**Six-finger O-ring assembly gripper**

**Who and why**
- Small assembly shops and automation labs buy robot tooling from our catalogue. Many still fit external O-rings by hand, which is slow and twists or nicks the seal.
- They need a robot tool that picks up a slack ring, stretches it, carries it over a shaft and pushes it off.

**What it must do**
- Standard tooling enters ring bores from 4 mm and opens them to any set size from 10 to 16 mm, for shafts up to 9 mm.
- Tooling can be exchanged, so that rings up to 60 mm can follow.
- The opening is set by hand and locked, without dismantling.
- Stretching force: 50 N at each finger at 6 bar. Seal mass: 5 g at most.
- Each powered stroke takes 0.05 s.
- If air is lost, fingers and pusher go back by themselves.
- The cell gets a signal at the end of each stroke: 24 V PNP, M8 plugs.

**Limits**
- Length from the mounting face, at full reach: 105 mm
- Swept diameter, fingers open, without hoses: 70 mm
- Mass: 700 g
- Life: one million cycles between overhauls
- Dry indoor use, IP30

**Must fit**
- Customers' adapter plates: three M6 screws and two 5 mm pins, all on a 35 mm circle
- Filtered shop air at 4 to 8 bar through M5 connections. Some cells feed from the adapter (two points 18 mm apart, 14 mm off centre), others by hose from the side.

**Business**
- 200 a year
- Works cost: €450 or less. List price: about €1,200
- Shops must be able to reseal it with hand tools and keep their tooling settings.

# The design

## What the ring asks for

Six fingers at 50 N make 300 N of radial force. Pushing the ring off must overcome its grip on the fingers. With a friction of 0.5 for rubber on steel, that is 300 × 0.5 = 150 N along the axis.

Closed tips must enter a 4 mm bore. I make them 4.2 mm across with a 0.3 mm lead-in, so they start at 3.6 mm. With 6 mm of travel each they span 16.2 mm, and with 2.9 mm, 10 mm. Travel is therefore 6 mm, adjustable down to 2.9 or less.

## Layouts weighed

| Question | Chosen | Alternative | Why it loses |
|---|---|---|---|
| Moving six fingers | one piston and a cone | six small radial cylinders | nothing keeps them in step, so the ring is not centred |
| Placing the two pistons | in line, 50 mm body | side by side | 30 and 23 mm bores with 3 mm walls need 62 mm, and the pusher is driven off centre |
| Return | springs | air on both sides | does not return when air is lost |
| Guiding the fingers | greased T-slots | six miniature ball guides | too much of the €450 |
| Setting the opening | threaded ring outside | shims | means dismantling |

## Cone angle and bore

The cone's half-angle is 25°, so 12.9 mm of piston travel gives 12.9 × tan 25° = 6.0 mm at each jaw.

The spread piston has a 30 mm bore with a 5 mm rod through it. At 6 bar it gives 687 mm² × 0.6 = 412 N. The return spring takes 42 N at full stroke and the seals about 18 N, leaving 352 N. At a friction of 0.15 the cone multiplies this by 1.51, which makes 89 N a jaw. The jaw's own spring and its tipping in the slot take more. I estimate 60 N at each tip, and 50 N if friction rises to 0.2.

- A 45° cone needs only 6 mm of travel, but gives 352 × 0.74 / 6 = 43 N a jaw before the slot takes its share.
- A 25 mm bore gives 283 N of thrust and 56 N a jaw, which slot friction brings below 50 N.

## Jaws that are pulled over by their own fingers

The ring pulls at Z 88, measured from the mounting face, while the slot floor is at Z 56.5. Slot length matters more than slot width. The head's bore is 23 mm, which leaves about 13 mm of guide at any opening. Each jaw's foot reaches inward under the pusher's star, so it still fills that length when open.

Cone and jaws meet on a line. With the jaws closed, about 109 N on 2.6 mm at a radius near 5 mm gives roughly 530 MPa. Over a million sliding cycles that calls for hardened steel on both sides.

A finger carries 50 N about 10.8 mm from the neck that joins upright and foot, 2.6 × 3.5 mm. Bending and direct load make 538 / 5.4 + 50 / 9.2 = 105 MPa there, and the slim upright sees slightly more. Fingers are alloy steel. But the corner between upright and foot is drawn sharp, and the ring's pull opens it. It needs a radius, for which the screw head leaves only 0.25 mm, and its fatigue life must be worked out before release.

## Pushing the ring off through the middle

The ejector piston lies at the rear, behind a sealed divider. Its 5 mm rod runs through the spread piston and the cone to a six-armed star in the head's face. The cone's top is slotted so that it rises past the arms. Two flats on its shank keep slots and arms in line.

A 23 mm bore gives 415 mm² × 0.6 = 249 N. Less 46 N of spring and 16 N of drag, 187 N reaches the six blades, against the 150 N needed. In 5 mm of stroke the blades go from the ring's shoulder to 2.1 mm beyond the finger tips.

## Setting the opening by hand

An outside ring with an M46 × 1 thread moves a stop that catches the spread piston. Three pillars between body and head pass through the stop and prevent it from turning. Its travel of 7 mm, one millimetre a turn, covers 2.8 to 6 mm at each jaw. A brass-tipped screw clamps a pin in the stop to lock the setting.

At 8 bar the piston pushes 550 N toward the head. Three M3 screws at 1 N m clamp with about 3 × 1,670 N = 5 kN.

## Pieces at 200 a year

No piece repays a casting or moulding tool, so all but the springs are cut from bar or block, and both cylinders are bored straight into the body.

| Piece | Material | Process | Reason or demand on shape |
|---|---|---|---|
| Body, head | aluminium 6061-T6 | turned, milled, hard anodised | light, hard sliding faces; T-slots run right across |
| Divider | aluminium 6061-T6 | turned | plugs in from the front |
| Stroke ring | aluminium 6061-T6 | turned, threaded | 550 N is little for a 46 mm thread |
| Both pistons | brass C360 | turned | not magnetic, cuts freely |
| Stroke stop, ejector rod | stainless 303 | turned, milled; rod ground | the stop leaves the magnet's field alone; the rod needs a smooth seal track |
| Cone, jaws | 16MnCr5 | turned or milled, case-hardened, ground | wear; threads kept soft |
| Star | steel C45 | milled | thin arms |
| Fingers | 42CrMo4 | milled | bending |
| Blades | aluminium 6061-T6 | milled | moving mass |
| Pillars | brass C360 | turned | short spacers |
| Springs | spring steel | coiled | closed ends |

Bought parts are O-rings, magnets, switches, M8 cable plugs, screws, pins, centring sleeves and a spiral retaining ring.

## Air and signals

Each air supply has an M5 mouth at the rear and another in the side, joined by a drilled passage; the rear ones are delivered plugged. One cycle fills 8.9 + 2.1 = 11 cm³. Two 3/2 valves in the cell are enough.

Each piston carries a ring magnet. Four switches in 4 mm C-slots read them, one at each end of each stroke. Leads that left at the rear would need a notch that customers' plates may not have, so these leave at right angles, through the mouths of the slots. The ejector's two switches point to the rear. That keeps their leads off the adapter, and the return switch ends just short of the ejector's vent.

## Building from one end

The bore steps down from 30 to 25 to 23 mm, so no seal passes a hole or groove on its way in.

1. Ejector piston with rod, spring, divider and retaining ring go in from the front.
2. Spread piston, spring, stop and cone are joined on the bench and lowered over the rod.
3. Stroke ring, pillars and head follow, held from the rear.
4. Jaws, star, fingers and blades come next, the lock screw and switches last.

To reseal it, take out the star screw between the open fingers, then the three head screws. The head lifts off with its tooling still set. With the lock screw loosened, the spread piston can be drawn out; with the retaining ring out as well, the divider and the ejector piston follow.

## Check against the brief

- **Ring opening, 4 mm to 10–16 mm:** met as to travel, since the range is 9.7 to 16.2 mm. With 6.5 mm of travel the stop would end at 10.2 mm. With 7 mm it reaches 4.2 + 2 × (12.9 − 7) × tan 25° = 9.7 mm, which leaves 0.3 mm for tolerances. But a 4 mm ring opened to 10 mm is stretched by about 150%, and at 16 mm by 300%, which may tear it. Stretch below 50% takes a 7 mm bore at the 10 mm setting and 11 mm at 16 mm. How far the smallest rings must open is still to be asked of the buyer.
- **Pushing off over that whole range:** to be tested at the low end. Blades that ended at an 11 mm circle would reach the ring only from 4 mm of spread (12.2 mm across), so the fitted ones have tongues only 2 mm wide and reach in to a 9.4 mm circle. At 10 mm, or 2.9 mm of spread, the ring passes 2.1 + 2.9 × cos 30° = 4.6 mm from the axis between the fingers, so these blades catch all but the innermost 0.1 mm of its cord; that must be tested with the thinnest ring.
- **9 mm shaft:** met from 4.5 mm of spread, where the fingers leave 10 mm and the blades 9.4 mm.
- **Rings to 60 mm:** fingers and blades unscrew. Blade sizes are laid down for shafts to 19.6 mm, and the fitted fingers, slid outward, open rings to 25 mm; larger sets are still to be designed, and all to be tested.
- **Opening set by hand and locked:** met as to access, since ring and lock screw are both worked from outside; the lock's hold under the piston's blows is to be tested.
- **50 N a finger at 6 bar:** to be tested. The margin is gone at a friction of 0.2, and at 4 bar I expect only about 35 N.
- **5 g seal:** met; its weight of 0.05 N is negligible beside the grip.
- **0.05 s strokes:** to be tested.
- **Return without air:** to be tested with a ring on. Above a friction of about 0.23 I expect the jaws to stick, so a grease that stays below that must be chosen before release.
- **End signals:** fitted for both powered strokes and both returns; all four switching points are to be tested. The ejector's return switch senses only 2.4 mm from the adapter, so it must be tried on a steel plate too. The switch for the open fingers must be moved when the opening is changed.
- **Length 105 mm:** met, 92.1 mm with the blades out.
- **Swept diameter 70 mm:** met by the gripper itself, 2 × (25 + 6) = 62 mm. The switch leads are drawn swinging out past 70 mm and must be tied in closer.
- **Mass 700 g:** about 600 g estimated, to be weighed.
- **One million cycles, IP30:** to be tested.
- **Adapter and air connections:** met, with three M6 threads and two 5 mm pin holes on a 35 mm circle, and M5 mouths at the side and at the rear, there 18 mm apart and 14 mm off centre. The switch leads leave sideways, the nearest 6 mm from the mounting face, so the adapter needs no notch.
- **Resealing with settings kept:** met for fingers and blades. The lock screw is loosened on the way, so the opening must be checked afterwards. To keep it too, ring and stop need marks, which aren't in the model yet.
- **€450:** not costed; the four switches and plugs must be counted in. Plain slots, spring return, cylinders bored in the body and bar stock serve it.

One more trade-off: only one dowel locates each blade in the star, so the fitter sets the blade midway between its fingers before tightening.

design.py (build123d, millimetres) builds the pieces and their assembly, and ends with product, the parts list, where each made piece names the folder of its shop programs. Its other words: bodies: what moves as one, the first standing still; joins: how the copies of a body hold; joints: a tree, each at 0 in the pose drawn; holds_by: the pair that keeps a setting, or hand, or load; flexible: thin and springy; stops: copies that meet at the end of a range; couples: gears, screws, belts and cables; followers: pushed along until they touch; springs: their two ends; cables: drawn only; order: each copy with the way it comes from, and how far; show: about six seconds of the product at work; stands: false if it is held, hung or bolted down; mounted: what a wall, door or bench holds; part_of: the larger machine; yearly: how many are made in a year; spec: the ratings, loads, sizes and flows of such a product; drives: what moves each axis; tools: tool points with their payload. Part 1 of 2:

FILE: design.py
"""Six-finger pneumatic gripper that stretches an O-ring and pushes it onto a shaft.

Pieces are built with z along the gripper's axis, toward the fingers, and z = 0 at their own rear face.
Names that end in _Z are stations along that axis, from the mounting face; _R is a distance from it.
"""

from math import atan2, cos, degrees, pi, radians, sin, sqrt, tan

from build123d import *


# ---- Whole gripper
OUTER_D = 50
JAWS = 6
HALF_PITCH = 180 / JAWS
JAW_ANGLES = [2 * HALF_PITCH * k for k in range(JAWS)]
BLADE_ANGLES = [a + HALF_PITCH for a in JAW_ANGLES]
AXIS_HEIGHT = 30
LEAD_IN = 0.3
DRILL_POINT = 140
COARSE = {2: 0.4, 2.5: 0.45, 3: 0.5, 4: 0.7, 5: 0.8, 6: 1}  # ISO metric pitches
TAP_RUNOUT = 2  # pitches drilled beyond a blind thread
TAP_LEAD = 1.5  # pitches at a blind thread's end that are not cut full
M3_CLEAR, M3_CLOSE, M3_HEAD_BORE = 3.4, 3.2, 6

# ---- Strokes
JAW_STROKE = 6
CONE_ANGLE = 25  # half-angle
SPREAD_STROKE = 12.9
EJECT_STROKE = 5
STOP_TRAVEL = 7  # the ring sets 2.8 to 6 a jaw

# ---- Seals: greased NBR O-rings, squeezed 13 per cent so that they drag little
# The bore steps down twice, so that no seal passes a hole or a groove on its way in.
CORD, GROOVE_W, GROOVE_DEPTH, LAND = 1.5, 2, 1.3, 0.8
SEAL_BAND = GROOVE_W + 2 * LAND
SPREAD_BORE, DIVIDER_BORE, EJECT_BORE = 30, 25, 23
MOUTH_LEAD_D, MOUTH_LEAD_L, STEP_LEAD_D, STEP_LEAD_L = 1, 1.5, 0.7, 0.6  # lead-ins: on diameter, and length
PISTON_PLAY = 0.08  # on diameter; the hard coat of the bores takes 0.025 of it

# ---- Piston magnets: outside, bore, thickness; plastic-bonded, so that the switches see a narrow field
SPREAD_MAGNET_D, SPREAD_MAGNET_BORE, SPREAD_MAGNET_T = SPREAD_MAGNET = (25, 20, 1.5)
EJECT_MAGNET_D, EJECT_MAGNET_BORE, EJECT_MAGNET_T = EJECT_MAGNET = (21, 17, 3)
GLUE_GAP = 0.06

# ---- Ejector cylinder
FLOOR_Z = 2.5
EJECT_FOOT_H, EJECT_FRONT_LAND = 3.9, 1.1
EJECT_PISTON_H = EJECT_FOOT_H + LAND + GROOVE_W + EJECT_FRONT_LAND
EJECT_PISTON_FLOOR = 1.5
EJECT_BOSS_D, EJECT_BOSS_H, EJECT_TAP_DEPTH = 8.4, 9.5, 6.2  # the rod's thread is blind, so no air passes along it
SPRING_POCKET_D = 14.4

# ---- Divider: its flange lies between the step of the spread bore and the circlip
DIVIDER_Z = FLOOR_Z + EJECT_PISTON_H + EJECT_STROKE
DIVIDER_PLAY = 0.1  # its own hard coat and the bore's take half of it
DIVIDER_GAP = 0.2  # behind it, the way to the vent
DIVIDER_PLUG_H, DIVIDER_FLANGE_T, DIVIDER_FLANGE_PLAY = LAND + GROOVE_W, 1.3, 0.3
DIVIDER_POCKET_H, DIVIDER_HUB_D = 4.2, 16.6
DIVIDER_H = DIVIDER_POCKET_H + SEAL_BAND
STEP_Z = DIVIDER_Z + DIVIDER_PLUG_H
CIRCLIP_Z = STEP_Z + DIVIDER_FLANGE_T
CIRCLIP_T, CIRCLIP_WALL, CIRCLIP_GROOVE_D, CIRCLIP_GROOVE_W = 0.64, 2.2, 31, 0.8  # two-turn spiral ring, without lugs; the groove has room for the hard coats
CIRCLIP_GAP = 4  # between the ends of its turns

# ---- Spread piston
SPREAD_PISTON_Z = CIRCLIP_Z + 0.2
SPREAD_NOSE_H = SPREAD_MAGNET_T  # carries the magnet, inside the circlip
SPREAD_KEY_W, SPREAD_KEY_DEPTH = 3, 1.2  # cross slot that holds the piston while the cone is tightened
SPREAD_PISTON_H = SPREAD_NOSE_H + SEAL_BAND
SPREAD_RECESS_D = 17.2
SPREAD_RECESS_H = DIVIDER_Z + DIVIDER_H - SPREAD_PISTON_Z  # the piston rests on the divider's hub
SPRING_SEAT_W = 3  # the spread spring stands in a ring groove at each end
PISTON_SEAT_D, PISTON_SEAT_DEPTH = 22.8, 2.1
STEM_D, STEM_L = 13.5, 5
STEM_THREAD, STEM_PITCH, STEM_THREAD_L = 10, 1, 6.5
STEM_RELIEF_D, STEM_RELIEF_W = 8.6, 1.5
STEM_SHOULDER = SPREAD_PISTON_H + STEM_L

# ---- Body
BODY_L = 37.5
SPIGOT_D, SPIGOT_H, SPIGOT_PLAY = 47.5, 2, 0.1  # carries the ring
BODY_H = BODY_L + SPIGOT_H
SLOT_ANGLES = (50, 70, 110, 130)
SLOT_W, SLOT_FLOOR_R, SLOT_L = 3, 17, 33.5
C_SLOT_D, C_SLOT_L = 4.2, 38.7  # each slot's floor is a 4 mm C-slot for cylinder switches, and runs on past its mouth
C_SLOT_R = SLOT_FLOOR_R + C_SLOT_D / 2
MOUNT_PCD, MOUNT_ANGLES = 35, (30, 150, 270)
MOUNT_THREAD, MOUNT_DEPTH = 6, 10
MOUNT_DOWEL_D, MOUNT_DOWEL_DEPTH = 5, 8  # H7, for ISO 8734 pins
REAM_RUNOUT = 0.6
PORT_THREAD = 5  # M5 air ports to ISO 261
PORT_PLUG_L, FEED_PLUG_L, PLUG_SUNK = 4, 3, 0.25  # a plug comes tight where the full thread ends, just under the face
REAR_PORT_X, REAR_PORT_Y = 9, -14
REAR_PORT_DEPTH = PLUG_SUNK + PORT_PLUG_L + TAP_LEAD * COARSE[PORT_THREAD]
SIDE_PORT_X, SIDE_PORT_Z, SIDE_PORT_DEPTH, SIDE_PORT_DRILLED = 6.5, 15.5, 5, 7.8
PORT_FLAT_R, PORT_FLAT_FROM, PORT_FLAT_TO = 22.5, 9, 23
# Side and length of each passage: the spread one opens into its bore behind the piston, the eject one ends short of the step
AIR_WAYS = {"spread": (1, SPREAD_PISTON_Z + SPREAD_NOSE_H), "eject": (-1, STEP_Z - 1.3)}
FEED_D, FEED_Z = 1.6, 6.3  # the eject feed lies beyond the rear port's thread and behind the seal
FEED_PLUG_DEPTH = PLUG_SUNK + FEED_PLUG_L + TAP_LEAD * COARSE[3]
FEED_ANGLE = degrees(atan2(REAR_PORT_Y, -REAR_PORT_X))
FEED_DEPTH = (OUTER_D - EJECT_BORE) / 2 + 0.5
VENT_D, VENT_ANGLE, VENT_Z = 1.2, SLOT_ANGLES[1], DIVIDER_Z  # in the corner behind the divider
VENT_DEPTH = SLOT_FLOOR_R - DIVIDER_BORE / 2 + 0.2

# ---- Lock: a set screw in the body clamps a pin that stands in the stop, clear of the cylinder
LOCK_ANGLE, LOCK_Z, LOCK_L = 270, 35.2, 5
LOCK_TIP_D, LOCK_TIP_OUT, LOCK_TIP_IN = 1.4, 0.7, 0.8
LOCK_PIN_D, LOCK_PIN_L, LOCK_PIN_R, LOCK_PIN_SUNK = 3, 16, 18, 0.2
LOCK_PIN_PRESS, LOCK_PIN_PLAY, LOCK_PIN_DEPTH = 0.02, 0.1, 14
LOCK_THREAD_DEPTH = OUTER_D / 2 - LOCK_PIN_R - 0.2

# ---- Head
HEAD_Z, FACE_Z = 47, 70
HEAD_H = FACE_Z - HEAD_Z
NECK_W, FOOT_W, FOOT_H = 6, 11, 7  # the T-slots
JAW_Z = 56.5
HEAD_BORE = 23  # leaves each jaw 13 mm of slot at any opening
RECESS_D, RECESS_H = 48, 2.5  # takes the ring's collar and the stop
RECESS_Z = HEAD_Z + RECESS_H
PILLAR_R, PILLAR_ANGLES = 19, BLADE_ANGLES[1::2]
PILLAR_D, PILLAR_PLAY, PILLAR_BORE, PILLAR_SEAT = 5, 0.02, M3_CLOSE, 2
PILLAR_EDGE = 0.1  # the seats have the lead-ins, so that the ends bear on the aluminium with their whole width
PILLAR_Z = BODY_H - PILLAR_SEAT
PILLAR_L = RECESS_Z + PILLAR_SEAT - PILLAR_Z
HEAD_SCREW_L, HEAD_SCREW_Z, HEAD_SCREW_BORE, HEAD_SCREW_THREAD = 50, 7.5, 5.8, 7  # from the mounting face
POCKET_PLAY, POCKET_FLOOR_PLAY = 0.25, 0.1  # round the star
NOTCH_W, NOTCH_DEPTH = 2.8, 3  # for the blades' outer dowels

# ---- Stroke ring
RING_PLAY = 0.15  # at each end; the spread spring takes it up toward the head
RING_H = HEAD_Z - BODY_L - 2 * RING_PLAY
RING_THREAD, RING_PITCH = 46, 1
COLLAR_D = RECESS_D - 0.3  # carries the thread on into the head
RING_L = RING_H + RECESS_H

# ---- Stroke stop
STOP_Z = SPREAD_PISTON_Z + SPREAD_PISTON_H + SPREAD_STROKE
STOP_H = RECESS_Z - STOP_Z
STOP_FLANGE_T = RECESS_Z - BODY_H - STOP_TRAVEL
STOP_SLEEVE_D, STOP_BORE = 20.8, 14.6
STOP_RECESS_D, STOP_RECESS_H = 19.8, RECESS_H  # room for the cone
STOP_SEAT_D, STOP_WEB_T = 25, 1.4  # the spring's ring groove, and the floor under it
GUIDE_D, GUIDE_FLATS, GUIDE_CORNER, GUIDE_L = 14, 12.1, 2.1, 4  # its flats keep the cone's slots in line with the star
STOP_HOLE_D = PILLAR_D + 0.1  # slides on the pillars
BREATHER_D, BREATHER_R, BREATHER_ANGLES = 1.5, (STOP_SLEEVE_D + STOP_BORE) / 4, (90, 270)  # vent the room in front of the spread piston

# ---- Cone
CONE_Z = SPREAD_PISTON_Z + STEM_SHOULDER
SHANK_D, SHANK_FLATS, SHANK_CORNER = GUIDE_D - 0.06, GUIDE_FLATS - 0.1, 3
SHANK_L = HEAD_Z + 0.2 - CONE_Z
SHANK_RELIEF_D, SHANK_RELIEF_W, SHANK_THREAD_DEPTH = 11.8, 1.2, 8
CONE_D, CONE_BORE = 19, 5.2
RAMP_R, RAMP_LAP = 5.4, 2.4  # where the cone meets the underside of a closed jaw, and how far its tip stands above that
CONE_H = JAW_Z + RAMP_LAP - CONE_Z
CONE_CUP_D, CONE_CUP_H, CONE_SLOT_W, CONE_SLOT_CORNER = 7.4, 8, 3, 0.5  # take the star's hub and arms

# ---- Jaws
JAW_H = 14
JAW_PLAY, JAW_NECK_PLAY = 0.06, 0.2
NOSE_R = 2.5  # round the inner screw
TOE_R, TOE_ROUND = 2.7, 2.1  # the foot reaches in under the star, up to the rod
JAW_HOLE_PITCH = 6
JAW_HOLES = [7.5 + JAW_HOLE_PITCH * k for k in range(3)]
JAW_THREAD_DEPTH = 6.3
SLEEVE_D, SLEEVE_BORE, SLEEVE_L, SLEEVE_SEAT = 4, 3.1, 3.9, 2
JAW_BORE_D, JAW_BORE_H, JAW_BORE_FLOOR_R = 4.3, 3.6, 6.5
PIN_D = 2
SPRING_PIN_R, SPRING_PIN_L = 23.2, 10
SPRING_PIN_IN, SPRING_PIN_TAPPED = 4.5, 5.1  # its M2 end is screwed into a blind hole in the slot's floor
SPRING_PIN_THREAD = 2.4  # DIN 427; the rest is plain shank
PIN_SEAT_D, PIN_SEAT_DEPTH = 2.05, 2.4  # the plain mouth of that hole, which takes the shank
PIN_SLOT_W, PIN_SLOT_END_R = 2.4, 15.7
PIN_WAY_D, PIN_MOUTH_D, PIN_MOUTH_R, PIN_MOUTH_DEPTH = 2.2, 3.5, 22.7, 0.8  # the spring pin and its driver go in and out here

# ---- Fingers
FINGER_Z = JAW_Z + JAW_H
FINGER_END_R, FINGER_W, FINGER_FOOT_H = 22.5, 8, 8.5
FINGER_SHOULDER_H, FINGER_H = 16.5, 19.5
UPRIGHT_R, UPRIGHT_W, FINGER_BLEND = 4.5, 2.3, 4.5
TIP_INNER_R, TIP_R, TIP_GAP, TIP_LEAD_IN = 0.5, 2.1, 0.06, 0.3
FINGER_SLOT_W = 3.2
FINGER_GROOVE_FROM, FINGER_GROOVE_PLAY = 8.5, 0.03  # slides over the sleeves
FINGER_SCREW_L, LOW_HEAD_D, LOW_HEAD_H, LOW_HEAD_ROUND = 14, 5.5, 2, 0.5  # DIN 7984

# ---- Blades
BLADE_Z = FACE_Z + 0.1
BLADE_H, BLADE_W = 17, 9
BLADE_INNER_R, BLADE_OUTER_R = 4.7, 27.5
BLADE_SCREW_R, DOWEL_PITCH = 21, 9
DOWEL_RADII = (BLADE_SCREW_R - DOWEL_PITCH / 2, BLADE_SCREW_R + DOWEL_PITCH / 2)
TONGUE_W, TONGUE_BLEND = 2, 5  # a wider tongue would meet the fingers' uprights
TONGUE_THIN_W, TONGUE_THIN_H = 1.4, 11.4  # beside the inner finger screws
BLADE_BORE_DEPTH, BLADE_SCREW_L = 12.5, 10
DOWEL_L, DOWEL_IN = 6, 3.2
PIN_HOLE_D = PIN_D + 0.02  # the walls round the dowels are too thin for a press fit: they are set in retaining compound
# Blades are change parts. A set passes shafts up to 0.4 less than the circle inside its tongues, and strips any ring whose straight runs between the fingers lie outside it.
# Inner radius and width of the tongue, for shafts to 7.6, 9 (fitted), 10.6, 13.6, 16.6 and 19.6
BLADE_SETS = ((4, TONGUE_THIN_W), (BLADE_INNER_R, TONGUE_W), (5.5, 3), (7, 3), (8.5, 3), (10, 3))

# ---- Star and rod
STAR_T = 6
STAR_Z = BLADE_Z - STAR_T
ARM_ROOT_W, ARM_W, PAD_D, CROTCH_R = 2, 3.6, 6, 1.3
ARM_FLARE_FROM, ARM_FLARE_TO, PAD_BLEND = 12, 15, 2.5
STAR_SCREW_D, STAR_SCREW_L, STAR_SCREW_HEAD_D, STAR_SCREW_CLEAR = 2.5, 10, 5.6, 2.9  # ISO 10642
ROD_D, ROD_PLAY = 5, 0.05
ROD_THREAD, ROD_PITCH, ROD_THREAD_L = 4, 0.5, 5.4
ROD_RELIEF_D, ROD_RELIEF_W = 3.2, 1
ROD_FLATS, ROD_FLATS_L, ROD_TAP_DEPTH = 4, 2.5, 7.5
SOCKET_CORNER = 1.2
ROD_Z = FLOOR_Z + EJECT_BOSS_H - ROD_THREAD_L
ROD_L = STAR_Z + ROD_FLATS_L - ROD_Z

# ---- Springs: wire, outer diameter, active coils, free length, fitted length
# Patented wire (EN 10270-1 DH), stress-relieved. Unpeened, each keeps a Goodman factor of 1.1 or more against fatigue.
EJECT_SPRING_Z = FLOOR_Z + EJECT_PISTON_FLOOR
SPREAD_SPRING_Z = SPREAD_PISTON_Z + SPREAD_PISTON_H - PISTON_SEAT_DEPTH
EJECT_SPRING = (1.3, 14, 4, 23.5, DIVIDER_Z + DIVIDER_POCKET_H - EJECT_SPRING_Z)  # 28 to 46 N, against 16 N of seal drag; 480 to 780 MPa
SPREAD_SPRING = (1.5, 25.4, 3.5, 51.5, RECESS_Z - STOP_WEB_T - SPREAD_SPRING_Z)  # 28 to 42 N, and 4 N from the jaws, against 18 N; 550 to 820 MPa
JAW_SPRING = (0.4, 4, 17, 23.5, SPRING_PIN_R - PIN_D / 2 - JAW_BORE_FLOOR_R)  # 2.6 to 4.5 N; 430 to 760 MPa

# ---- Magnetic switches for the 4 mm C-slot: a set screw bears on the floor and lifts the body against the lips
SWITCH_D, SWITCH_H, SWITCH_RIB_W, SWITCH_L, LEAD_D = 4, 4.6, 2.8, 14, 2
SWITCH_NOSE_D, SWITCH_NOSE_L = 3.8, 6
SWITCH_SCREW_D, SWITCH_SCREW_L, SWITCH_SCREW_AT, SWITCH_SCREW_TIP = 2, 4.5, 4, 0.5
SWITCH_R = C_SLOT_R + (sqrt(C_SLOT_D**2 - SLOT_W**2) - sqrt(SWITCH_D**2 - SLOT_W**2)) / 2
# Each senses 2 behind its tip and is set 2.5 beyond where its magnet ends up, so it comes on at 2.8 mT in the piston's last millimetre.
SWITCH_SENSES_AT, SWITCH_BEYOND, SWITCH_LEAD_AT = SWITCH_L - 2, 2.5, 1.2
SPREAD_MAGNET_Z, EJECT_MAGNET_Z = SPREAD_PISTON_Z + SPREAD_MAGNET_T / 2, FLOOR_Z + EJECT_FOOT_H - EJECT_MAGNET_T / 2
SWITCH_SETTINGS = (  # slot, station sensed, and the way the tip points: 1 is forward
    (SLOT_ANGLES[2], SPREAD_MAGNET_Z + SPREAD_STROKE + SWITCH_BEYOND, 1),
    (SLOT_ANGLES[3], EJECT_MAGNET_Z + EJECT_STROKE + SWITCH_BEYOND, -1),
    (SLOT_ANGLES[0], SPREAD_MAGNET_Z - SWITCH_BEYOND, 1),
    (SLOT_ANGLES[1], EJECT_MAGNET_Z - SWITCH_BEYOND, -1),  # ends short of the vent
)
SWITCH_PLACES = [(angle, sensed - tip * SWITCH_SENSES_AT, tip) for angle, sensed, tip in SWITCH_SETTINGS]  # slot, z of the lead's end, way of the tip
M8_PLUG_D, M8_PLUG_L = 9, 30
M8_PLUG_SPOTS = ((-52, -40), (-40, -40), (40, -40), (52, -40))

DOWN = (Align.CENTER, Align.CENTER, Align.MAX)
UP = (Align.CENTER, Align.CENTER, Align.MIN)
FLANK = tan(radians(HALF_PITCH))
SLOPE = tan(radians(CONE_ANGLE))


# ---- Features and outlines that several pieces share


def polar(r, angle):
    return r * cos(radians(angle)), r * sin(radians(angle))


def point_length(d):
    return d / 2 / tan(radians(DRILL_POINT / 2))


def drilled_for(d, depth):
    """Depth of the core hole under a blind thread."""
    return depth + TAP_RUNOUT * COARSE[d]


def drilled_to_ream(d):
    return round(d - 0.1, 1)


def sink(d, depth):
    """A flat-bottomed hole down from each current location."""
    Cylinder(d / 2, depth, align=DOWN, mode=Mode.SUBTRACT)


def drill(d, depth):
    sink(d, depth)
    with Locations((0, 0, -depth)):
        Cone(0, d / 2, point_length(d), align=DOWN, mode=Mode.SUBTRACT)


def tap(d, depth, drilled=None):
    sink(d, depth)
    drill(d - COARSE[d], drilled or drilled_for(d, depth))


def ream(d, depth):
    sink(d, depth)
    drill(drilled_to_ream(d), depth + REAM_RUNOUT)


def lead_in(d):
    Cone(d / 2, d / 2 + LEAD_IN, LEAD_IN, align=DOWN, mode=Mode.SUBTRACT)


def side_plane(angle, r):
    """Looks at the axis from that angle: x runs round the gripper and y along it."""
    return Plane((*polar(r, angle), 0), x_dir=(*polar(1, angle + 90), 0), z_dir=(*polar(1, angle), 0))


def half_section(points):
    """A section to revolve, from (diameter, z) points."""
    with BuildSketch(Plane.XZ) as section:
        Polygon(*[(d / 2, z) for d, z in points], align=None)
    return section.sketch


def groove(d0, d1, z, width=GROOVE_W):
    return half_section([(d0, z), (d1, z), (d1, z + width), (d0, z + width)])


def symmetric(points):
    """A whole outline from its half above the x axis."""
    return [(x, -y) for x, y in points] + [(x, y) for x, y in reversed(points) if y]


def corners_at(sketch, x):
    return sketch.vertices().filter_by(lambda v: abs(v.X - x) < 1e-4)


def nose_flank(half_width, tip=JAW_HOLES[0] - NOSE_R, radius=NOSE_R):
    """Distance from the axis at which the 60 degree nose of a jaw or finger is twice that wide."""
    return tip + radius - radius / sin(radians(HALF_PITCH)) + half_width / FLANK


def nosed_outline(width, end, tip=JAW_HOLES[0] - NOSE_R, radius=NOSE_R):
    """Plan of a jaw or a finger's foot: parallel sides and a round nose, about the inner screw unless it is given."""
    apex = nose_flank(0, tip, radius)
    with BuildSketch() as plan:
        Polygon(*symmetric([(apex, 0), (nose_flank(width / 2, tip, radius), width / 2), (end, width / 2)]), align=None)
        fillet(corners_at(plan, apex), radius)
    return plan.sketch


def jaw_outline(width, *nose):
    with BuildSketch() as plan:
        add(nosed_outline(width, OUTER_D, *nose))
        Circle(OUTER_D / 2, mode=Mode.INTERSECT)
    return plan.sketch


def flatted_outline(d, flats, corner):
    """A round with two flats and round corners: the cone's shank, or its guide."""
    with BuildSketch() as plan:
        Circle(d / 2)
        Rectangle(2 * d, flats, mode=Mode.INTERSECT)
        fillet(plan.vertices().filter_by(lambda v: abs(v.Y) > 1), corner)
    return plan.sketch


def finger_outline():
    sector = lambda r: r * FLANK - TIP_GAP / 2
    knee = nose_flank(UPRIGHT_W / 2)
    with BuildSketch() as plan:
        Polygon(*symmetric([(TIP_INNER_R, sector(TIP_INNER_R)), ((UPRIGHT_W + TIP_GAP) / 2 / FLANK, UPRIGHT_W / 2), (knee, UPRIGHT_W / 2),
                            (nose_flank(FINGER_W / 2), FINGER_W / 2), (FINGER_END_R, FINGER_W / 2)]), align=None)
        fillet(corners_at(plan, knee), FINGER_BLEND)
    return plan.sketch


def screw_slot_outline():
    with BuildSketch() as plan:
        with Locations((JAW_HOLES[1], 0)):
            SlotCenterToCenter(2 * JAW_HOLE_PITCH, FINGER_SLOT_W)
    return plan.sketch


def sleeve_groove_outline():
    with BuildSketch() as plan:
        with Locations(((FINGER_GROOVE_FROM + JAW_HOLES[2]) / 2, 0)):
            SlotCenterToCenter(JAW_HOLES[2] - FINGER_GROOVE_FROM, SLEEVE_D + FINGER_GROOVE_PLAY)
    return plan.sketch


def blade_outline(tongue, inner_r):
    inner, outer = DOWEL_RADII
    knee = inner - (BLADE_W - tongue) / 2 / FLANK
    with BuildSketch() as plan:
        Polygon(*symmetric([(0, tongue / 2), (knee, tongue / 2), (inner, BLADE_W / 2), (outer, BLADE_W / 2),
                            (BLADE_OUTER_R, BLADE_W / 2 - (BLADE_OUTER_R - outer) * FLANK)]), align=None)
        fillet(corners_at(plan, knee), TONGUE_BLEND)
        Rectangle(2 * inner_r, 2 * BLADE_W, mode=Mode.SUBTRACT)
    return plan.sketch


def arm_outline(play=0):
    """One arm of the star along x, or with play the pocket that it lies in."""
    root, wide, pad = ARM_ROOT_W / 2 + play, ARM_W / 2 + play, PAD_D / 2 + play
    with BuildSketch() as plan:
        Polygon(*symmetric([(0, root), (ARM_FLARE_FROM, root), (ARM_FLARE_TO, wide), (BLADE_SCREW_R, wide)]), align=None)
        with Locations((BLADE_SCREW_R, 0)):
            Circle(pad)
        fillet(corners_at(plan, BLADE_SCREW_R - sqrt(pad**2 - wide**2)) + corners_at(plan, ARM_FLARE_FROM), PAD_BLEND - play)
    return plan.sketch


def star_outline(crotch=CROTCH_R):
    with BuildSketch() as plan:
        with PolarLocations(0, JAWS):
            add(arm_outline())
        crotches = plan.vertices().sort_by_distance((0, 0, 0))[:JAWS]
        fillet(crotches, crotch)
    return plan.sketch


def cone_diameter(z):
    return 2 * (RAMP_R + (JAW_Z - CONE_Z - z) * SLOPE)


# ---- Turned profiles as (diameter, z), each from the end at which it is cut

C = LEAD_IN
BODY_OUTSIDE = [(SPIGOT_D - SPIGOT_PLAY - 2 * C, BODY_H), (SPIGOT_D - SPIGOT_PLAY, BODY_H - C), (SPIGOT_D - SPIGOT_PLAY, BODY_L), (OUTER_D, BODY_L), (OUTER_D, 0)]
BODY_INSIDE = [(SPREAD_BORE + MOUTH_LEAD_D, BODY_H), (SPREAD_BORE, BODY_H - MOUTH_LEAD_L), (SPREAD_BORE, STEP_Z),
               (DIVIDER_BORE + STEP_LEAD_D, STEP_Z), (DIVIDER_BORE, STEP_Z - STEP_LEAD_L), (DIVIDER_BORE, DIVIDER_Z - DIVIDER_GAP),
               (EJECT_BORE + STEP_LEAD_D, DIVIDER_Z - DIVIDER_GAP), (EJECT_BORE, DIVIDER_Z - DIVIDER_GAP - STEP_LEAD_L), (EJECT_BORE, FLOOR_Z)]
HEAD_OUTSIDE = [(OUTER_D - 2 * C, 0), (OUTER_D, C), (OUTER_D, HEAD_H)]
HEAD_INSIDE = [(RECESS_D + C, 0), (RECESS_D, C), (RECESS_D, RECESS_H), (HEAD_BORE + 2 * C, RECESS_H), (HEAD_BORE, RECESS_H + C), (HEAD_BORE, HEAD_H)]

RING_COLLAR = [(COLLAR_D - C, RING_L), (COLLAR_D, RING_L - C), (COLLAR_D, RING_H), (OUTER_D, RING_H)]
RING_SEAT = [(SPIGOT_D + 2 * C, 0), (SPIGOT_D, C), (SPIGOT_D, SPIGOT_H), (RING_THREAD, SPIGOT_H)]

GUIDE_TOP = STOP_H - STOP_RECESS_H
STOP_OUTSIDE = [(STOP_SLEEVE_D - 2 * C, 0), (STOP_SLEEVE_D, C), (STOP_SLEEVE_D, STOP_H - STOP_FLANGE_T), (RING_THREAD - 2 * C, STOP_H - STOP_FLANGE_T),
                (RING_THREAD, STOP_H - STOP_FLANGE_T + C), (RING_THREAD, STOP_H)]
STOP_INSIDE = [(STOP_BORE + 2 * C, 0), (STOP_BORE, C), (STOP_BORE, GUIDE_TOP - GUIDE_L)]
STOP_RECESS = [(STOP_RECESS_D, STOP_H), (STOP_RECESS_D, GUIDE_TOP)]

EJECT_SEAT_D = EJECT_MAGNET_BORE - GLUE_GAP
EJECT_PISTON_D = EJECT_BORE - PISTON_PLAY
EJECT_PISTON_FRONT = [(EJECT_BOSS_D - 2 * C, EJECT_BOSS_H), (EJECT_BOSS_D, EJECT_BOSS_H - C), (EJECT_BOSS_D, EJECT_PISTON_H), (EJECT_PISTON_D, EJECT_PISTON_H)]
EJECT_PISTON_REAR = [(EJECT_SEAT_D - 2 * C, 0), (EJECT_SEAT_D, C), (EJECT_SEAT_D, EJECT_FOOT_H), (EJECT_PISTON_D - 2 * C, EJECT_FOOT_H), (EJECT_PISTON_D, EJECT_FOOT_H + C)]

DIVIDER_D, DIVIDER_FLANGE_D = DIVIDER_BORE - DIVIDER_PLAY, SPREAD_BORE - DIVIDER_FLANGE_PLAY
DIVIDER_REAR = [(DIVIDER_D - 2 * C, 0), (DIVIDER_D, C), (DIVIDER_D, DIVIDER_PLUG_H),
                (DIVIDER_FLANGE_D - 2 * C, DIVIDER_PLUG_H), (DIVIDER_FLANGE_D, DIVIDER_PLUG_H + C)]  # the chamfer clears the round corner of the step
DIVIDER_FRONT = [(DIVIDER_HUB_D - 2 * C, DIVIDER_H), (DIVIDER_HUB_D, DIVIDER_H - C), (DIVIDER_HUB_D, CIRCLIP_Z - DIVIDER_Z), (DIVIDER_FLANGE_D, CIRCLIP_Z - DIVIDER_Z)]
DIVIDER_POCKET = [(SPRING_POCKET_D + 2 * C, 0), (SPRING_POCKET_D, C), (SPRING_POCKET_D, DIVIDER_POCKET_H), (ROD_D + 2 * C, DIVIDER_POCKET_H), (ROD_D, DIVIDER_POCKET_H + C)]

SPREAD_PISTON_D = SPREAD_BORE - PISTON_PLAY
SPREAD_NOSE_D = SPREAD_MAGNET_BORE - GLUE_GAP
STEM_TOP = STEM_SHOULDER + STEM_THREAD_L
SPREAD_PISTON_OUTSIDE = [(STEM_THREAD - 4 * C, STEM_TOP), (STEM_THREAD, STEM_TOP - 2 * C), (STEM_THREAD, STEM_SHOULDER), (STEM_D - 2 * C, STEM_SHOULDER),
                         (STEM_D, STEM_SHOULDER - C), (STEM_D, SPREAD_PISTON_H), (SPREAD_PISTON_D, SPREAD_PISTON_H)]
SPREAD_PISTON_NOSE = [(SPREAD_NOSE_D - 2 * C, 0), (SPREAD_NOSE_D, C), (SPREAD_NOSE_D, SPREAD_NOSE_H), (SPREAD_PISTON_D - 2 * C, SPREAD_NOSE_H), (SPREAD_PISTON_D, SPREAD_NOSE_H + C)]
SPREAD_PISTON_RECESS = [(SPREAD_RECESS_D + 2 * C, 0), (SPREAD_RECESS_D, C), (SPREAD_RECESS_D, SPREAD_RECESS_H), (ROD_D + 2 * C, SPREAD_RECESS_H), (ROD_D, SPREAD_RECESS_H + C)]
SPREAD_ROD_SEAL_H = SPREAD_RECESS_H + 1.2

CONE_RIM_H = JAW_Z - CONE_Z - (CONE_D / 2 - RAMP_R) / SLOPE
CONE_SHANK = [(SHANK_D - 2 * C, 0), (SHANK_D, C), (SHANK_D, SHANK_L), (CONE_D, SHANK_L)]
CONE_OUTSIDE = [(cone_diameter(CONE_H), CONE_H), (CONE_D, CONE_RIM_H)]

ROD_SHAFT_D = ROD_D - ROD_PLAY
ROD_TAIL = [(ROD_THREAD - 2 * C, 0), (ROD_THREAD, C), (ROD_THREAD, ROD_THREAD_L), (ROD_SHAFT_D, ROD_THREAD_L)]
ROD_NOSE = [(ROD_SHAFT_D - 2 * C, ROD_L), (ROD_SHAFT_D, ROD_L - 3 * C)]  # long lead-in for the seals


# ---- Made pieces


def make_body():
    with BuildPart() as body:
        revolve(half_section(BODY_OUTSIDE + [(0, 0), (0, FLOOR_Z)] + BODY_INSIDE[::-1]), Axis.Z)
        revolve(groove(DIVIDER_BORE, CIRCLIP_GROOVE_D, CIRCLIP_Z, CIRCLIP_GROOVE_W), Axis.Z, mode=Mode.SUBTRACT)

        # Switch slots, open at the mounting face: a round floor, and a narrower mouth whose lips hold the switch
        for angle in SLOT_ANGLES:
            with Locations(Plane((*polar(C_SLOT_R, angle), 0), z_dir=(0, 0, -1))):
                sink(C_SLOT_D, C_SLOT_L)
            with BuildSketch(side_plane(angle, C_SLOT_R)):
                SlotOverall(2 * SLOT_L, SLOT_W, rotation=90)
            extrude(amount=OUTER_D / 2 - SLOT_FLOOR_R, mode=Mode.SUBTRACT)
        with Locations(side_plane(VENT_ANGLE, C_SLOT_R)), Locations((0, VENT_Z)):
            drill(VENT_D, C_SLOT_D / 2 + VENT_DEPTH)

        # Mounting face
        for angle in MOUNT_ANGLES:
            with Locations(Plane((*polar(MOUNT_PCD / 2, angle), 0), z_dir=(0, 0, -1))):
                tap(MOUNT_THREAD, MOUNT_DEPTH)
        for side in (-1, 1):
            with Locations(Plane((side * MOUNT_PCD / 2, 0, 0), z_dir=(0, 0, -1))):
                ream(MOUNT_DOWEL_D, MOUNT_DOWEL_DEPTH)
                lead_in(MOUNT_DOWEL_D)

        # Air: a passage joins each rear port to its side port, and a plugged cross hole feeds the ejector from its passage
        with BuildSketch(side_plane(270, PORT_FLAT_R)):
            with Locations((0, PORT_FLAT_FROM)):
                Rectangle(OUTER_D, PORT_FLAT_TO - PORT_FLAT_FROM, align=(Align.CENTER, Align.MIN))
        extrude(amount=OUTER_D / 2 - PORT_FLAT_R, mode=Mode.SUBTRACT)
        for side, length in AIR_WAYS.values():
            with Locations(Plane((side * REAR_PORT_X, REAR_PORT_Y, 0), z_dir=(0, 0, -1))):
                tap(PORT_THREAD, REAR_PORT_DEPTH, length)
            with Locations(side_plane(270, PORT_FLAT_R)), Locations((side * SIDE_PORT_X, SIDE_PORT_Z)):
                tap(PORT_THREAD, SIDE_PORT_DEPTH, SIDE_PORT_DRILLED)
        with Locations(side_plane(FEED_ANGLE, OUTER_D / 2)), Locations((0, FEED_Z)):
            tap(3, FEED_PLUG_DEPTH)
            drill(FEED_D, FEED_DEPTH)

        # Lock pin and lock screw
        with Locations((*polar(LOCK_PIN_R, LOCK_ANGLE), BODY_H)):
            ream(LOCK_PIN_D + LOCK_PIN_PLAY, LOCK_PIN_DEPTH)
            lead_in(LOCK_PIN_D + LOCK_PIN_PLAY)
        with Locations(side_plane(LOCK_ANGLE, OUTER_D / 2)), Locations((0, LOCK_Z)):
            tap(3, LOCK_THREAD_DEPTH)

        # Pillar seats and head screws
        for angle in PILLAR_ANGLES:
            with Locations((*polar(PILLAR_R, angle), BODY_H)):
                sink(PILLAR_D, PILLAR_SEAT)
                lead_in(PILLAR_D)
                sink(M3_CLEAR, BODY_H)
            with Locations(Plane((*polar(PILLAR_R, angle), 0), z_dir=(0, 0, -1))):
                sink(HEAD_SCREW_BORE, HEAD_SCREW_Z)
    return body.part


def make_head():
    slot_floor = JAW_Z - HEAD_Z
    with BuildPart() as head:
        revolve(half_section(HEAD_OUTSIDE + HEAD_INSIDE[::-1]), Axis.Z)

        # T-slots, each pair right across
        for angle in JAW_ANGLES[:JAWS // 2]:
            with BuildSketch(side_plane(angle, 0)):
                with Locations((0, slot_floor)):
                    Rectangle(FOOT_W, FOOT_H, align=(Align.CENTER, Align.MIN))
                    Rectangle(NECK_W, JAW_H, align=(Align.CENTER, Align.MIN))
            extrude(amount=OUTER_D, both=True, mode=Mode.SUBTRACT)
        with Locations((0, 0, slot_floor)), PolarLocations(SPRING_PIN_R, JAWS):
            tap(PIN_D, SPRING_PIN_TAPPED)
            drill(PIN_SEAT_D, PIN_SEAT_DEPTH)
            Cone(PIN_D / 2 - LEAD_IN / 2, PIN_D / 2 + LEAD_IN / 2, LEAD_IN, align=DOWN, mode=Mode.SUBTRACT)

        # Pockets for the star's arms, and notches for the blades' outer dowels
        with BuildSketch(Plane.XY.offset(HEAD_H)):
            with PolarLocations(0, JAWS, HALF_PITCH):
                add(arm_outline(POCKET_PLAY))
        extrude(amount=STAR_Z - FACE_Z - POCKET_FLOOR_PLAY, mode=Mode.SUBTRACT)
        with BuildSketch(Plane.XY.offset(HEAD_H)):
            with PolarLocations(OUTER_D / 2, JAWS, HALF_PITCH):
                Rectangle(PAD_D, NOTCH_W)
        extrude(amount=-NOTCH_DEPTH, mode=Mode.SUBTRACT)

        # Pillar seats, and threads for the head screws
        with Locations(*[Plane((*polar(PILLAR_R, a), RECESS_H), z_dir=(0, 0, -1)) for a in PILLAR_ANGLES]):
            sink(PILLAR_D, PILLAR_SEAT)
            lead_in(PILLAR_D)
            tap(3, PILLAR_SEAT + HEAD_SCREW_THREAD)
    return head.part


def make_pillar():
    with BuildPart() as pillar:
        Cylinder((PILLAR_D - PILLAR_PLAY) / 2, PILLAR_L, align=UP)
        chamfer(pillar.edges().filter_by(GeomType.CIRCLE), PILLAR_EDGE)
        Hole(PILLAR_BORE / 2)
    return pillar.part


def make_stroke_ring():
    with BuildPart() as ring:
        revolve(half_section(RING_COLLAR + [(OUTER_D, 0)] + RING_SEAT + [(RING_THREAD, RING_L)]), Axis.Z)
    return ring.part


def make_stroke_stop():
    with BuildPart() as stop:
        revolve(half_section(STOP_OUTSIDE + STOP_RECESS + [(0, GUIDE_TOP), (0, GUIDE_TOP - GUIDE_L)] + STOP_INSIDE[::-1]), Axis.Z)
        chamfer(stop.faces().sort_by(Axis.Z)[-1].outer_wire().edges(), LEAD_IN)
        revolve(groove(STOP_SEAT_D - SPRING_SEAT_W, STOP_SEAT_D + SPRING_SEAT_W, 0, STOP_H - STOP_WEB_T), Axis.Z, mode=Mode.SUBTRACT)
        extrude(flatted_outline(GUIDE_D, GUIDE_FLATS, GUIDE_CORNER), STOP_H, mode=Mode.SUBTRACT)
        with Locations(*[(*polar(PILLAR_R, a), STOP_H) for a in PILLAR_ANGLES]):
            sink(STOP_HOLE_D, STOP_FLANGE_T)
        with Locations((*polar(LOCK_PIN_R, LOCK_ANGLE), STOP_H)):
            sink(LOCK_PIN_D - LOCK_PIN_PRESS, STOP_FLANGE_T)
            lead_in(LOCK_PIN_D - LOCK_PIN_PRESS)
        with Locations(*[(*polar(BREATHER_R, a), STOP_H) for a in BREATHER_ANGLES]):
            sink(BREATHER_D, STOP_H)
    return stop.part


def make_ejector_piston():
    with BuildPart() as piston:
        revolve(half_section([(0, 0)] + EJECT_PISTON_REAR + EJECT_PISTON_FRONT[::-1] + [(0, EJECT_BOSS_H)]), Axis.Z)
        revolve(groove(EJECT_BORE - 2 * GROOVE_DEPTH, EJECT_BORE, EJECT_FOOT_H + LAND), Axis.Z, mode=Mode.SUBTRACT)
        revolve(groove(EJECT_BOSS_D, SPRING_POCKET_D, EJECT_PISTON_FLOOR, EJECT_BOSS_H), Axis.Z, mode=Mode.SUBTRACT)
        with Locations((0, 0, EJECT_BOSS_H)):
            sink(ROD_THREAD, EJECT_TAP_DEPTH)
            drill(ROD_THREAD - ROD_PITCH, EJECT_TAP_DEPTH + TAP_RUNOUT * ROD_PITCH)
    return piston.part


def make_divider():
    with BuildPart() as divider:
        revolve(half_section(DIVIDER_FRONT + DIVIDER_REAR[::-1] + DIVIDER_POCKET + [(ROD_D, DIVIDER_H)]), Axis.Z)
        revolve(groove(DIVIDER_BORE - 2 * GROOVE_DEPTH, DIVIDER_BORE, LAND), Axis.Z, mode=Mode.SUBTRACT)
        revolve(groove(0, ROD_D + 2 * GROOVE_DEPTH, DIVIDER_POCKET_H + LAND), Axis.Z, mode=Mode.SUBTRACT)
    return divider.part


def make_spread_piston():
    with BuildPart() as piston:
        revolve(half_section(SPREAD_PISTON_OUTSIDE + SPREAD_PISTON_NOSE[::-1] + SPREAD_PISTON_RECESS + [(ROD_D, STEM_TOP)]), Axis.Z)
        revolve(groove(SPREAD_BORE - 2 * GROOVE_DEPTH, SPREAD_BORE, SPREAD_NOSE_H + LAND), Axis.Z, mode=Mode.SUBTRACT)
        revolve(groove(0, ROD_D + 2 * GROOVE_DEPTH, SPREAD_ROD_SEAL_H), Axis.Z, mode=Mode.SUBTRACT)
        revolve(groove(STEM_RELIEF_D, STEM_D, STEM_SHOULDER, STEM_RELIEF_W), Axis.Z, mode=Mode.SUBTRACT)
        revolve(groove(PISTON_SEAT_D - SPRING_SEAT_W, PISTON_SEAT_D + SPRING_SEAT_W, SPREAD_PISTON_H - PISTON_SEAT_DEPTH, PISTON_SEAT_DEPTH), Axis.Z, mode=Mode.SUBTRACT)
        Box(SPREAD_BORE, SPREAD_KEY_W, SPREAD_KEY_DEPTH, align=UP, mode=Mode.SUBTRACT)
    return piston.part


def make_cone():
    with BuildPart() as cone:
        revolve(half_section(CONE_OUTSIDE + CONE_SHANK[::-1] + [(CONE_BORE, 0), (CONE_BORE, CONE_H)]), Axis.Z)
        revolve(groove(SHANK_RELIEF_D, CONE_D, SHANK_L - SHANK_RELIEF_W, SHANK_RELIEF_W), Axis.Z, mode=Mode.SUBTRACT)
        with BuildSketch():
            Circle(CONE_D / 2)
            add(flatted_outline(SHANK_D, SHANK_FLATS, SHANK_CORNER), mode=Mode.SUBTRACT)
        extrude(amount=SHANK_L - SHANK_RELIEF_W / 2, mode=Mode.SUBTRACT)
        with Locations(Plane.XY.reverse()):
            sink(STEM_THREAD, SHANK_THREAD_DEPTH)
            drill(STEM_THREAD - STEM_PITCH, SHANK_THREAD_DEPTH + TAP_RUNOUT * STEM_PITCH)
        with Locations((0, 0, CONE_H)):
            sink(CONE_CUP_D, CONE_CUP_H)
        for angle in BLADE_ANGLES[:JAWS // 2]:  # the star's arms pass between the prongs
            with BuildSketch(side_plane(angle, 0)):
                with Locations((0, CONE_H - CONE_CUP_H)):
                    RectangleRounded(CONE_SLOT_W, CONE_H, CONE_SLOT_CORNER, align=(Align.CENTER, Align.MIN))
            extrude(amount=CONE_D, both=True, mode=Mode.SUBTRACT)
    return cone.part


def make_ejector_rod():
    with BuildPart() as rod:
        revolve(half_section([(0, 0)] + ROD_TAIL + ROD_NOSE[::-1] + [(0, ROD_L)]), Axis.Z)
        revolve(groove(ROD_RELIEF_D, ROD_D, ROD_THREAD_L - ROD_RELIEF_W, ROD_RELIEF_W), Axis.Z, mode=Mode.SUBTRACT)
        with Locations((0, 0, ROD_L)):
            tap(STAR_SCREW_D, ROD_TAP_DEPTH)
            with GridLocations(0, ROD_FLATS - ROD_PLAY + ROD_D, 1, 2):
                Box(ROD_D, ROD_D, ROD_FLATS_L, align=DOWN, mode=Mode.SUBTRACT)
    return rod.part


def make_star():
    with BuildPart() as star:
        extrude(star_outline(), STAR_T)
        with BuildSketch():  # socket for the rod's flats
            RectangleRounded(ROD_D, ROD_FLATS, SOCKET_CORNER)
        extrude(amount=ROD_FLATS_L, mode=Mode.SUBTRACT)
        with Locations((0, 0, STAR_T)):
            CounterSinkHole(STAR_SCREW_CLEAR / 2, STAR_SCREW_HEAD_D / 2, counter_sink_angle=90)
            with PolarLocations(BLADE_SCREW_R, JAWS):
                sink(3, STAR_T)
            with PolarLocations(DOWEL_RADII[0], JAWS):
                sink(PIN_HOLE_D, STAR_T)
    return star.part


def make_jaw():
    """z = 0 is the floor of the T-slot."""
    with BuildPart() as jaw:
        extrude(jaw_outline(FOOT_W - JAW_PLAY, TOE_R, TOE_ROUND), FOOT_H - JAW_PLAY)
        extrude(jaw_outline(NECK_W - JAW_NECK_PLAY), JAW_H)

        with BuildSketch(Plane.XZ):  # the ramp that rides on the cone
            Polygon((0, 0), (RAMP_R, 0), (0, RAMP_R / SLOPE), align=None)
        extrude(amount=FOOT_W, both=True, mode=Mode.SUBTRACT)

        with Locations(*[(r, 0, JAW_H) for r in JAW_HOLES]):
            tap(3, JAW_THREAD_DEPTH)
        with Locations(*[(r, 0, JAW_H) for r in JAW_HOLES[1:]]):
            sink(SLEEVE_D, SLEEVE_SEAT)

        # Spring bore, the slot in which the pin stands, and the way in for the pin
        with Locations(side_plane(0, OUTER_D / 2)), Locations((0, JAW_BORE_H)):
            drill(JAW_BORE_D, OUTER_D / 2 - JAW_BORE_FLOOR_R)
        with BuildSketch():
            with Locations((OUTER_D / 2, 0)):
                SlotOverall(OUTER_D - 2 * PIN_SLOT_END_R, PIN_SLOT_W)
        extrude(amount=JAW_BORE_H, mode=Mode.SUBTRACT)
        with Locations((SPRING_PIN_R, 0, JAW_H)):
            sink(PIN_WAY_D, JAW_H - JAW_BORE_H)
        with Locations((PIN_MOUTH_R, 0, JAW_H)):
            sink(PIN_MOUTH_D, PIN_MOUTH_DEPTH)
    return jaw.part


def make_finger():
    with BuildPart() as finger:
        with BuildSketch(Plane.XY.offset(EJECT_STROKE)):  # the star's hub rises under the upright
            add(finger_outline())
        extrude(amount=FINGER_H - EJECT_STROKE)
        extrude(nosed_outline(FINGER_W, FINGER_END_R), EJECT_STROKE)

        # Down to the foot, the shoulder that the ring lies on, and the tip's lead-in
        with Locations((UPRIGHT_R, 0, FINGER_FOOT_H)):
            Box(FINGER_END_R, FINGER_W, FINGER_H, align=(Align.MIN, Align.CENTER, Align.MIN), mode=Mode.SUBTRACT)
        revolve(half_section([(2 * TIP_R, FINGER_SHOULDER_H), (2 * TIP_R, FINGER_H - TIP_LEAD_IN), (2 * (TIP_R - TIP_LEAD_IN), FINGER_H),
                              (OUTER_D, FINGER_H), (OUTER_D, FINGER_SHOULDER_H)]), Axis.Z, mode=Mode.SUBTRACT)

        extrude(screw_slot_outline(), FINGER_FOOT_H, mode=Mode.SUBTRACT)
        extrude(sleeve_groove_outline(), SLEEVE_SEAT, mode=Mode.SUBTRACT)
    return finger.part


def make_blade(inner_r=BLADE_INNER_R, tongue=TONGUE_W):
    with BuildPart() as blade:
        with BuildSketch(Plane.XY.offset(TONGUE_THIN_H)):
            add(blade_outline(tongue, inner_r))
        extrude(amount=BLADE_H - TONGUE_THIN_H)
        extrude(blade_outline(TONGUE_THIN_W, inner_r), TONGUE_THIN_H)
        with Locations((BLADE_SCREW_R, 0, BLADE_H)):
            CounterBoreHole(M3_CLOSE / 2, M3_HEAD_BORE / 2, BLADE_BORE_DEPTH)
        with Locations(*[Plane((r, 0, 0), z_dir=(0, 0, -1)) for r in DOWEL_RADII]):
            ream(PIN_HOLE_D, DOWEL_IN)
    return blade.part


def coil(wire, outer, coils, free, fitted):
    with BuildPart() as spring:
        Cylinder(outer / 2, fitted, align=UP)
        Hole(outer / 2 - wire)
    return spring.part


def make_ejector_spring():
    return coil(*EJECT_SPRING)


def make_spread_spring():
    return coil(*SPREAD_SPRING)


def make_jaw_spring():
    return coil(*JAW_SPRING)


# ---- Bought pieces


def hex_socket(across_flats, top, depth):
    with BuildSketch(Plane.XY.offset(top - depth)) as socket:
        RegularPolygon(across_flats / 2, 6, major_radius=False)
    return socket.sketch


def make_cap_screw(length, head_h=3, key=2.5, rim=LEAD_IN):
    """M3 socket screw: ISO 4762, or DIN 7984 with the low head."""
    with BuildPart() as screw:
        Cylinder(1.5, length, align=DOWN)
        Cylinder(LOW_HEAD_D / 2, head_h, align=UP)
        rims = screw.edges().filter_by(GeomType.CIRCLE).sort_by(Axis.Z)
        fillet(rims[-1], rim)
        chamfer(rims[0], LEAD_IN)
        extrude(hex_socket(key, head_h, 1.5), 1.5, mode=Mode.SUBTRACT)
    return screw.part


def make_star_screw():
    with BuildPart() as screw:
        Cylinder(STAR_SCREW_D / 2, STAR_SCREW_L, align=DOWN)
        Cone(STAR_SCREW_D / 2, STAR_SCREW_HEAD_D / 2, (STAR_SCREW_HEAD_D - STAR_SCREW_D) / 2, align=DOWN)
        chamfer(screw.edges().filter_by(GeomType.CIRCLE).sort_by(Axis.Z)[0], LEAD_IN)
        extrude(hex_socket(1.5, 0, 1.1), 1.1, mode=Mode.SUBTRACT)
    return screw.part


def make_plug(d, length):
    """ISO 4026 set screw."""
    with BuildPart() as plug:
        Cylinder(d / 2, length, align=DOWN)
        chamfer(plug.edges().filter_by(GeomType.CIRCLE).sort_by(Axis.Z)[0], 0.7 * COARSE[d])
        extrude(hex_socket(d / 2, 0, 1.2), 1.2, mode=Mode.SUBTRACT)
    return plug.part


def make_lock_screw():
    with BuildPart() as screw:
        with Locations((0, 0, LOCK_TIP_OUT)):
            Cylinder(1.5, LOCK_L - LOCK_TIP_OUT, align=UP)
            chamfer(screw.edges().filter_by(GeomType.CIRCLE), LEAD_IN)
            Cylinder(LOCK_TIP_D / 2, LOCK_TIP_IN, align=UP, mode=Mode.SUBTRACT)
        extrude(hex_socket(1.5, LOCK_L, 1.8), 1.8, mode=Mode.SUBTRACT)
    return screw.part


def make_lock_tip():
    with BuildPart() as tip:
        Cylinder(LOCK_TIP_D / 2, LOCK_TIP_OUT + LOCK_TIP_IN, align=UP)
    return tip.part


def make_dowel(d, length):
    with BuildPart() as pin:
        Cylinder(d / 2, length, align=UP)
        chamfer(pin.edges().filter_by(GeomType.CIRCLE), d / 10)
    return pin.part

def make_spring_pin():
    """DIN 427 headless screw: thread at z = 0, plain shank and slot at the top."""
    with BuildPart() as pin:
        add(make_dowel(PIN_D, SPRING_PIN_L))
        with Locations((0, 0, SPRING_PIN_L)):
            Box(0.25, PIN_D, 0.7, align=DOWN, mode=Mode.SUBTRACT)
    return pin.part


def make_sleeve():
    with BuildPart() as sleeve:
        Cylinder(SLEEVE_D / 2, SLEEVE_L, align=UP)
        chamfer(sleeve.edges().filter_by(GeomType.CIRCLE), 0.2)
        Hole(SLEEVE_BORE / 2)
    return sleeve.part


def make_o_ring(bore):
    with BuildPart() as ring:
        Torus((bore + CORD) / 2, CORD / 2)
    return ring.part


def make_magnet(d, bore, thickness):
    with BuildPart() as magnet:
        Cylinder(d / 2, thickness, align=UP)
        Hole(bore / 2)
        chamfer(magnet.edges().filter_by(GeomType.CIRCLE), 0.2)
    return magnet.part


def make_circlip():
    with BuildPart() as clip:
        Cylinder(CIRCLIP_GROOVE_D / 2, CIRCLIP_T, align=UP)
        Hole(CIRCLIP_GROOVE_D / 2 - CIRCLIP_WALL)
        Box(CIRCLIP_GAP, CIRCLIP_GROOVE_D, CIRCLIP_T, align=(Align.CENTER, Align.MIN, Align.MIN), mode=Mode.SUBTRACT)
    return clip.part


def make_switch():
    """Along z about its round body, with its rib toward +x; the lead leaves through the rib, close to z = 0."""
    with BuildPart() as switch:
        with BuildSketch():
            Circle(SWITCH_D / 2)
            Rectangle(SWITCH_H - SWITCH_D / 2, SWITCH_RIB_W, align=(Align.MIN, Align.CENTER))
        extrude(amount=SWITCH_L - SWITCH_NOSE_L)
        Cylinder(SWITCH_NOSE_D / 2, SWITCH_L, align=UP)
        with Locations(side_plane(0, SWITCH_H)), Locations((0, SWITCH_SCREW_AT)):
            sink(SWITCH_SCREW_D, 2 * SWITCH_H)
    return switch.part


def make_switch_screw():
    """Its point lies at z = 0."""
    point = (SWITCH_SCREW_D - SWITCH_SCREW_TIP) / 2
    with BuildPart() as screw:
        revolve(half_section([(0, 0), (SWITCH_SCREW_TIP, 0), (SWITCH_SCREW_D, point), (SWITCH_SCREW_D, SWITCH_SCREW_L), (0, SWITCH_SCREW_L)]), Axis.Z)
        extrude(hex_socket(0.9, SWITCH_SCREW_L, 1), 1, mode=Mode.SUBTRACT)
    return screw.part


def make_m8_plug():
    """Moulded plug to IEC 61076-2-104; the lead leaves at z = 0."""
    with BuildPart() as plug:
        revolve(half_section([(0, 0), (4, 0), (6, 8), (8, 9), (8, 18), (M8_PLUG_D, 18), (M8_PLUG_D, 24), (8, 24), (8, M8_PLUG_L), (0, M8_PLUG_L)]), Axis.Z)
        with Locations((0, 0, M8_PLUG_L)):
            sink(5.6, 6)
        with Locations((0, 0, M8_PLUG_L - 6)), Locations(*[polar(1.7, a) for a in (0, 90, 180)]):
            Cylinder(0.5, 5, align=UP)
    return plug.part


# ---- Places: the gripper lies level, its mounting face at y = 0 and its fingers toward -y

GRIPPER = Pos(0, 0, AXIS_HEIGHT) * Rot(90, 0, 0)
FORWARD, BACK, BELOW = [0, -1, 0], [0, 1, 0], [0, 0, -1]


def at(z, angle=0, r=0):
    return GRIPPER * Rot(0, 0, angle) * Pos(r, 0, z)


def from_side(angle, r, z, x=0):
    return GRIPPER * side_plane(angle, r).location * Pos(x, z)


def spot(z, angle=0, r=0):
    return list(at(z, angle, r).position)


def outward(angle):
    x, z = polar(1, angle)
    return [x, 0, z]


if __name__ == "__main__":
    jaw, finger, blade, pillar, jaw_spring = make_jaw(), make_finger(), make_blade(), make_pillar(), make_jaw_spring()
    head_screw, blade_screw = make_cap_screw(HEAD_SCREW_L), make_cap_screw(BLADE_SCREW_L)
    finger_screw = make_cap_screw(FINGER_SCREW_L, LOW_HEAD_H, 2, LOW_HEAD_ROUND)
    sleeve, dowel, spring_pin, rod_seal = make_sleeve(), make_dowel(PIN_D, DOWEL_L), make_spring_pin(), make_o_ring(ROD_D)
    port_plug, switch, switch_screw, m8_plug = make_plug(PORT_THREAD, PORT_PLUG_L), make_switch(), make_switch_screw(), make_m8_plug()
    lock = from_side(LOCK_ANGLE, LOCK_PIN_R + LOCK_PIN_D / 2, LOCK_Z)
    seal_middle = SEAL_BAND / 2
    assembly = Compound(children=[
        at(0) * make_body(),  # Body-1
        at(HEAD_Z) * make_head(),  # Head-1
        *[at(PILLAR_Z, a, PILLAR_R) * pillar for a in PILLAR_ANGLES],  # Pillar
        *[at(HEAD_SCREW_Z, a, PILLAR_R) * Rot(180, 0, 0) * head_screw for a in PILLAR_ANGLES],  # Head screw
        *[GRIPPER * Pos(side * REAR_PORT_X, REAR_PORT_Y, PLUG_SUNK) * Rot(180, 0, 0) * port_plug for side, _ in AIR_WAYS.values()],  # Port plug
        from_side(FEED_ANGLE, OUTER_D / 2 - PLUG_SUNK, FEED_Z) * make_plug(3, FEED_PLUG_L),  # Feed plug-1
        at(DIVIDER_Z) * make_divider(),  # Divider-1
        at(DIVIDER_Z + seal_middle) * make_o_ring(DIVIDER_BORE - 2 * CORD),  # Divider seal-1
        at(DIVIDER_Z + DIVIDER_POCKET_H + seal_middle) * rod_seal,  # Rod seal-1
        at(CIRCLIP_Z) * make_circlip(),  # Circlip-1
        at(FLOOR_Z) * make_ejector_piston(),  # Ejector piston-1
        at(FLOOR_Z + EJECT_FOOT_H + seal_middle) * make_o_ring(EJECT_BORE - 2 * CORD),  # Ejector seal-1
        at(FLOOR_Z + EJECT_FOOT_H - EJECT_MAGNET_T) * make_magnet(*EJECT_MAGNET),  # Ejector magnet-1
        at(ROD_Z, HALF_PITCH) * make_ejector_rod(),  # Ejector rod-1
        at(EJECT_SPRING_Z) * make_ejector_spring(),  # Ejector spring-1
        at(SPREAD_PISTON_Z) * make_spread_piston(),  # Spread piston-1
        at(SPREAD_PISTON_Z + SPREAD_NOSE_H + seal_middle) * make_o_ring(SPREAD_BORE - 2 * CORD),  # Bore seal-1
        at(SPREAD_PISTON_Z + SPREAD_ROD_SEAL_H + GROOVE_W / 2) * rod_seal,  # Rod seal-2
        at(SPREAD_PISTON_Z) * make_magnet(*SPREAD_MAGNET),  # Magnet-1
        at(SPREAD_SPRING_Z) * make_spread_spring(),  # Spread spring-1
        at(CONE_Z) * make_cone(),  # Cone-1
        at(STOP_Z) * make_stroke_stop(),  # Stroke stop-1
        at(RECESS_Z - LOCK_PIN_SUNK - LOCK_PIN_L, LOCK_ANGLE, LOCK_PIN_R) * make_dowel(LOCK_PIN_D, LOCK_PIN_L),  # Lock pin-1
        at(BODY_L + RING_PLAY) * make_stroke_ring(),  # Stroke ring-1
        lock * make_lock_screw(),  # Lock screw-1
        lock * make_lock_tip(),  # Lock screw tip-1
        *[at(JAW_Z, a) * jaw for a in JAW_ANGLES],  # Jaw
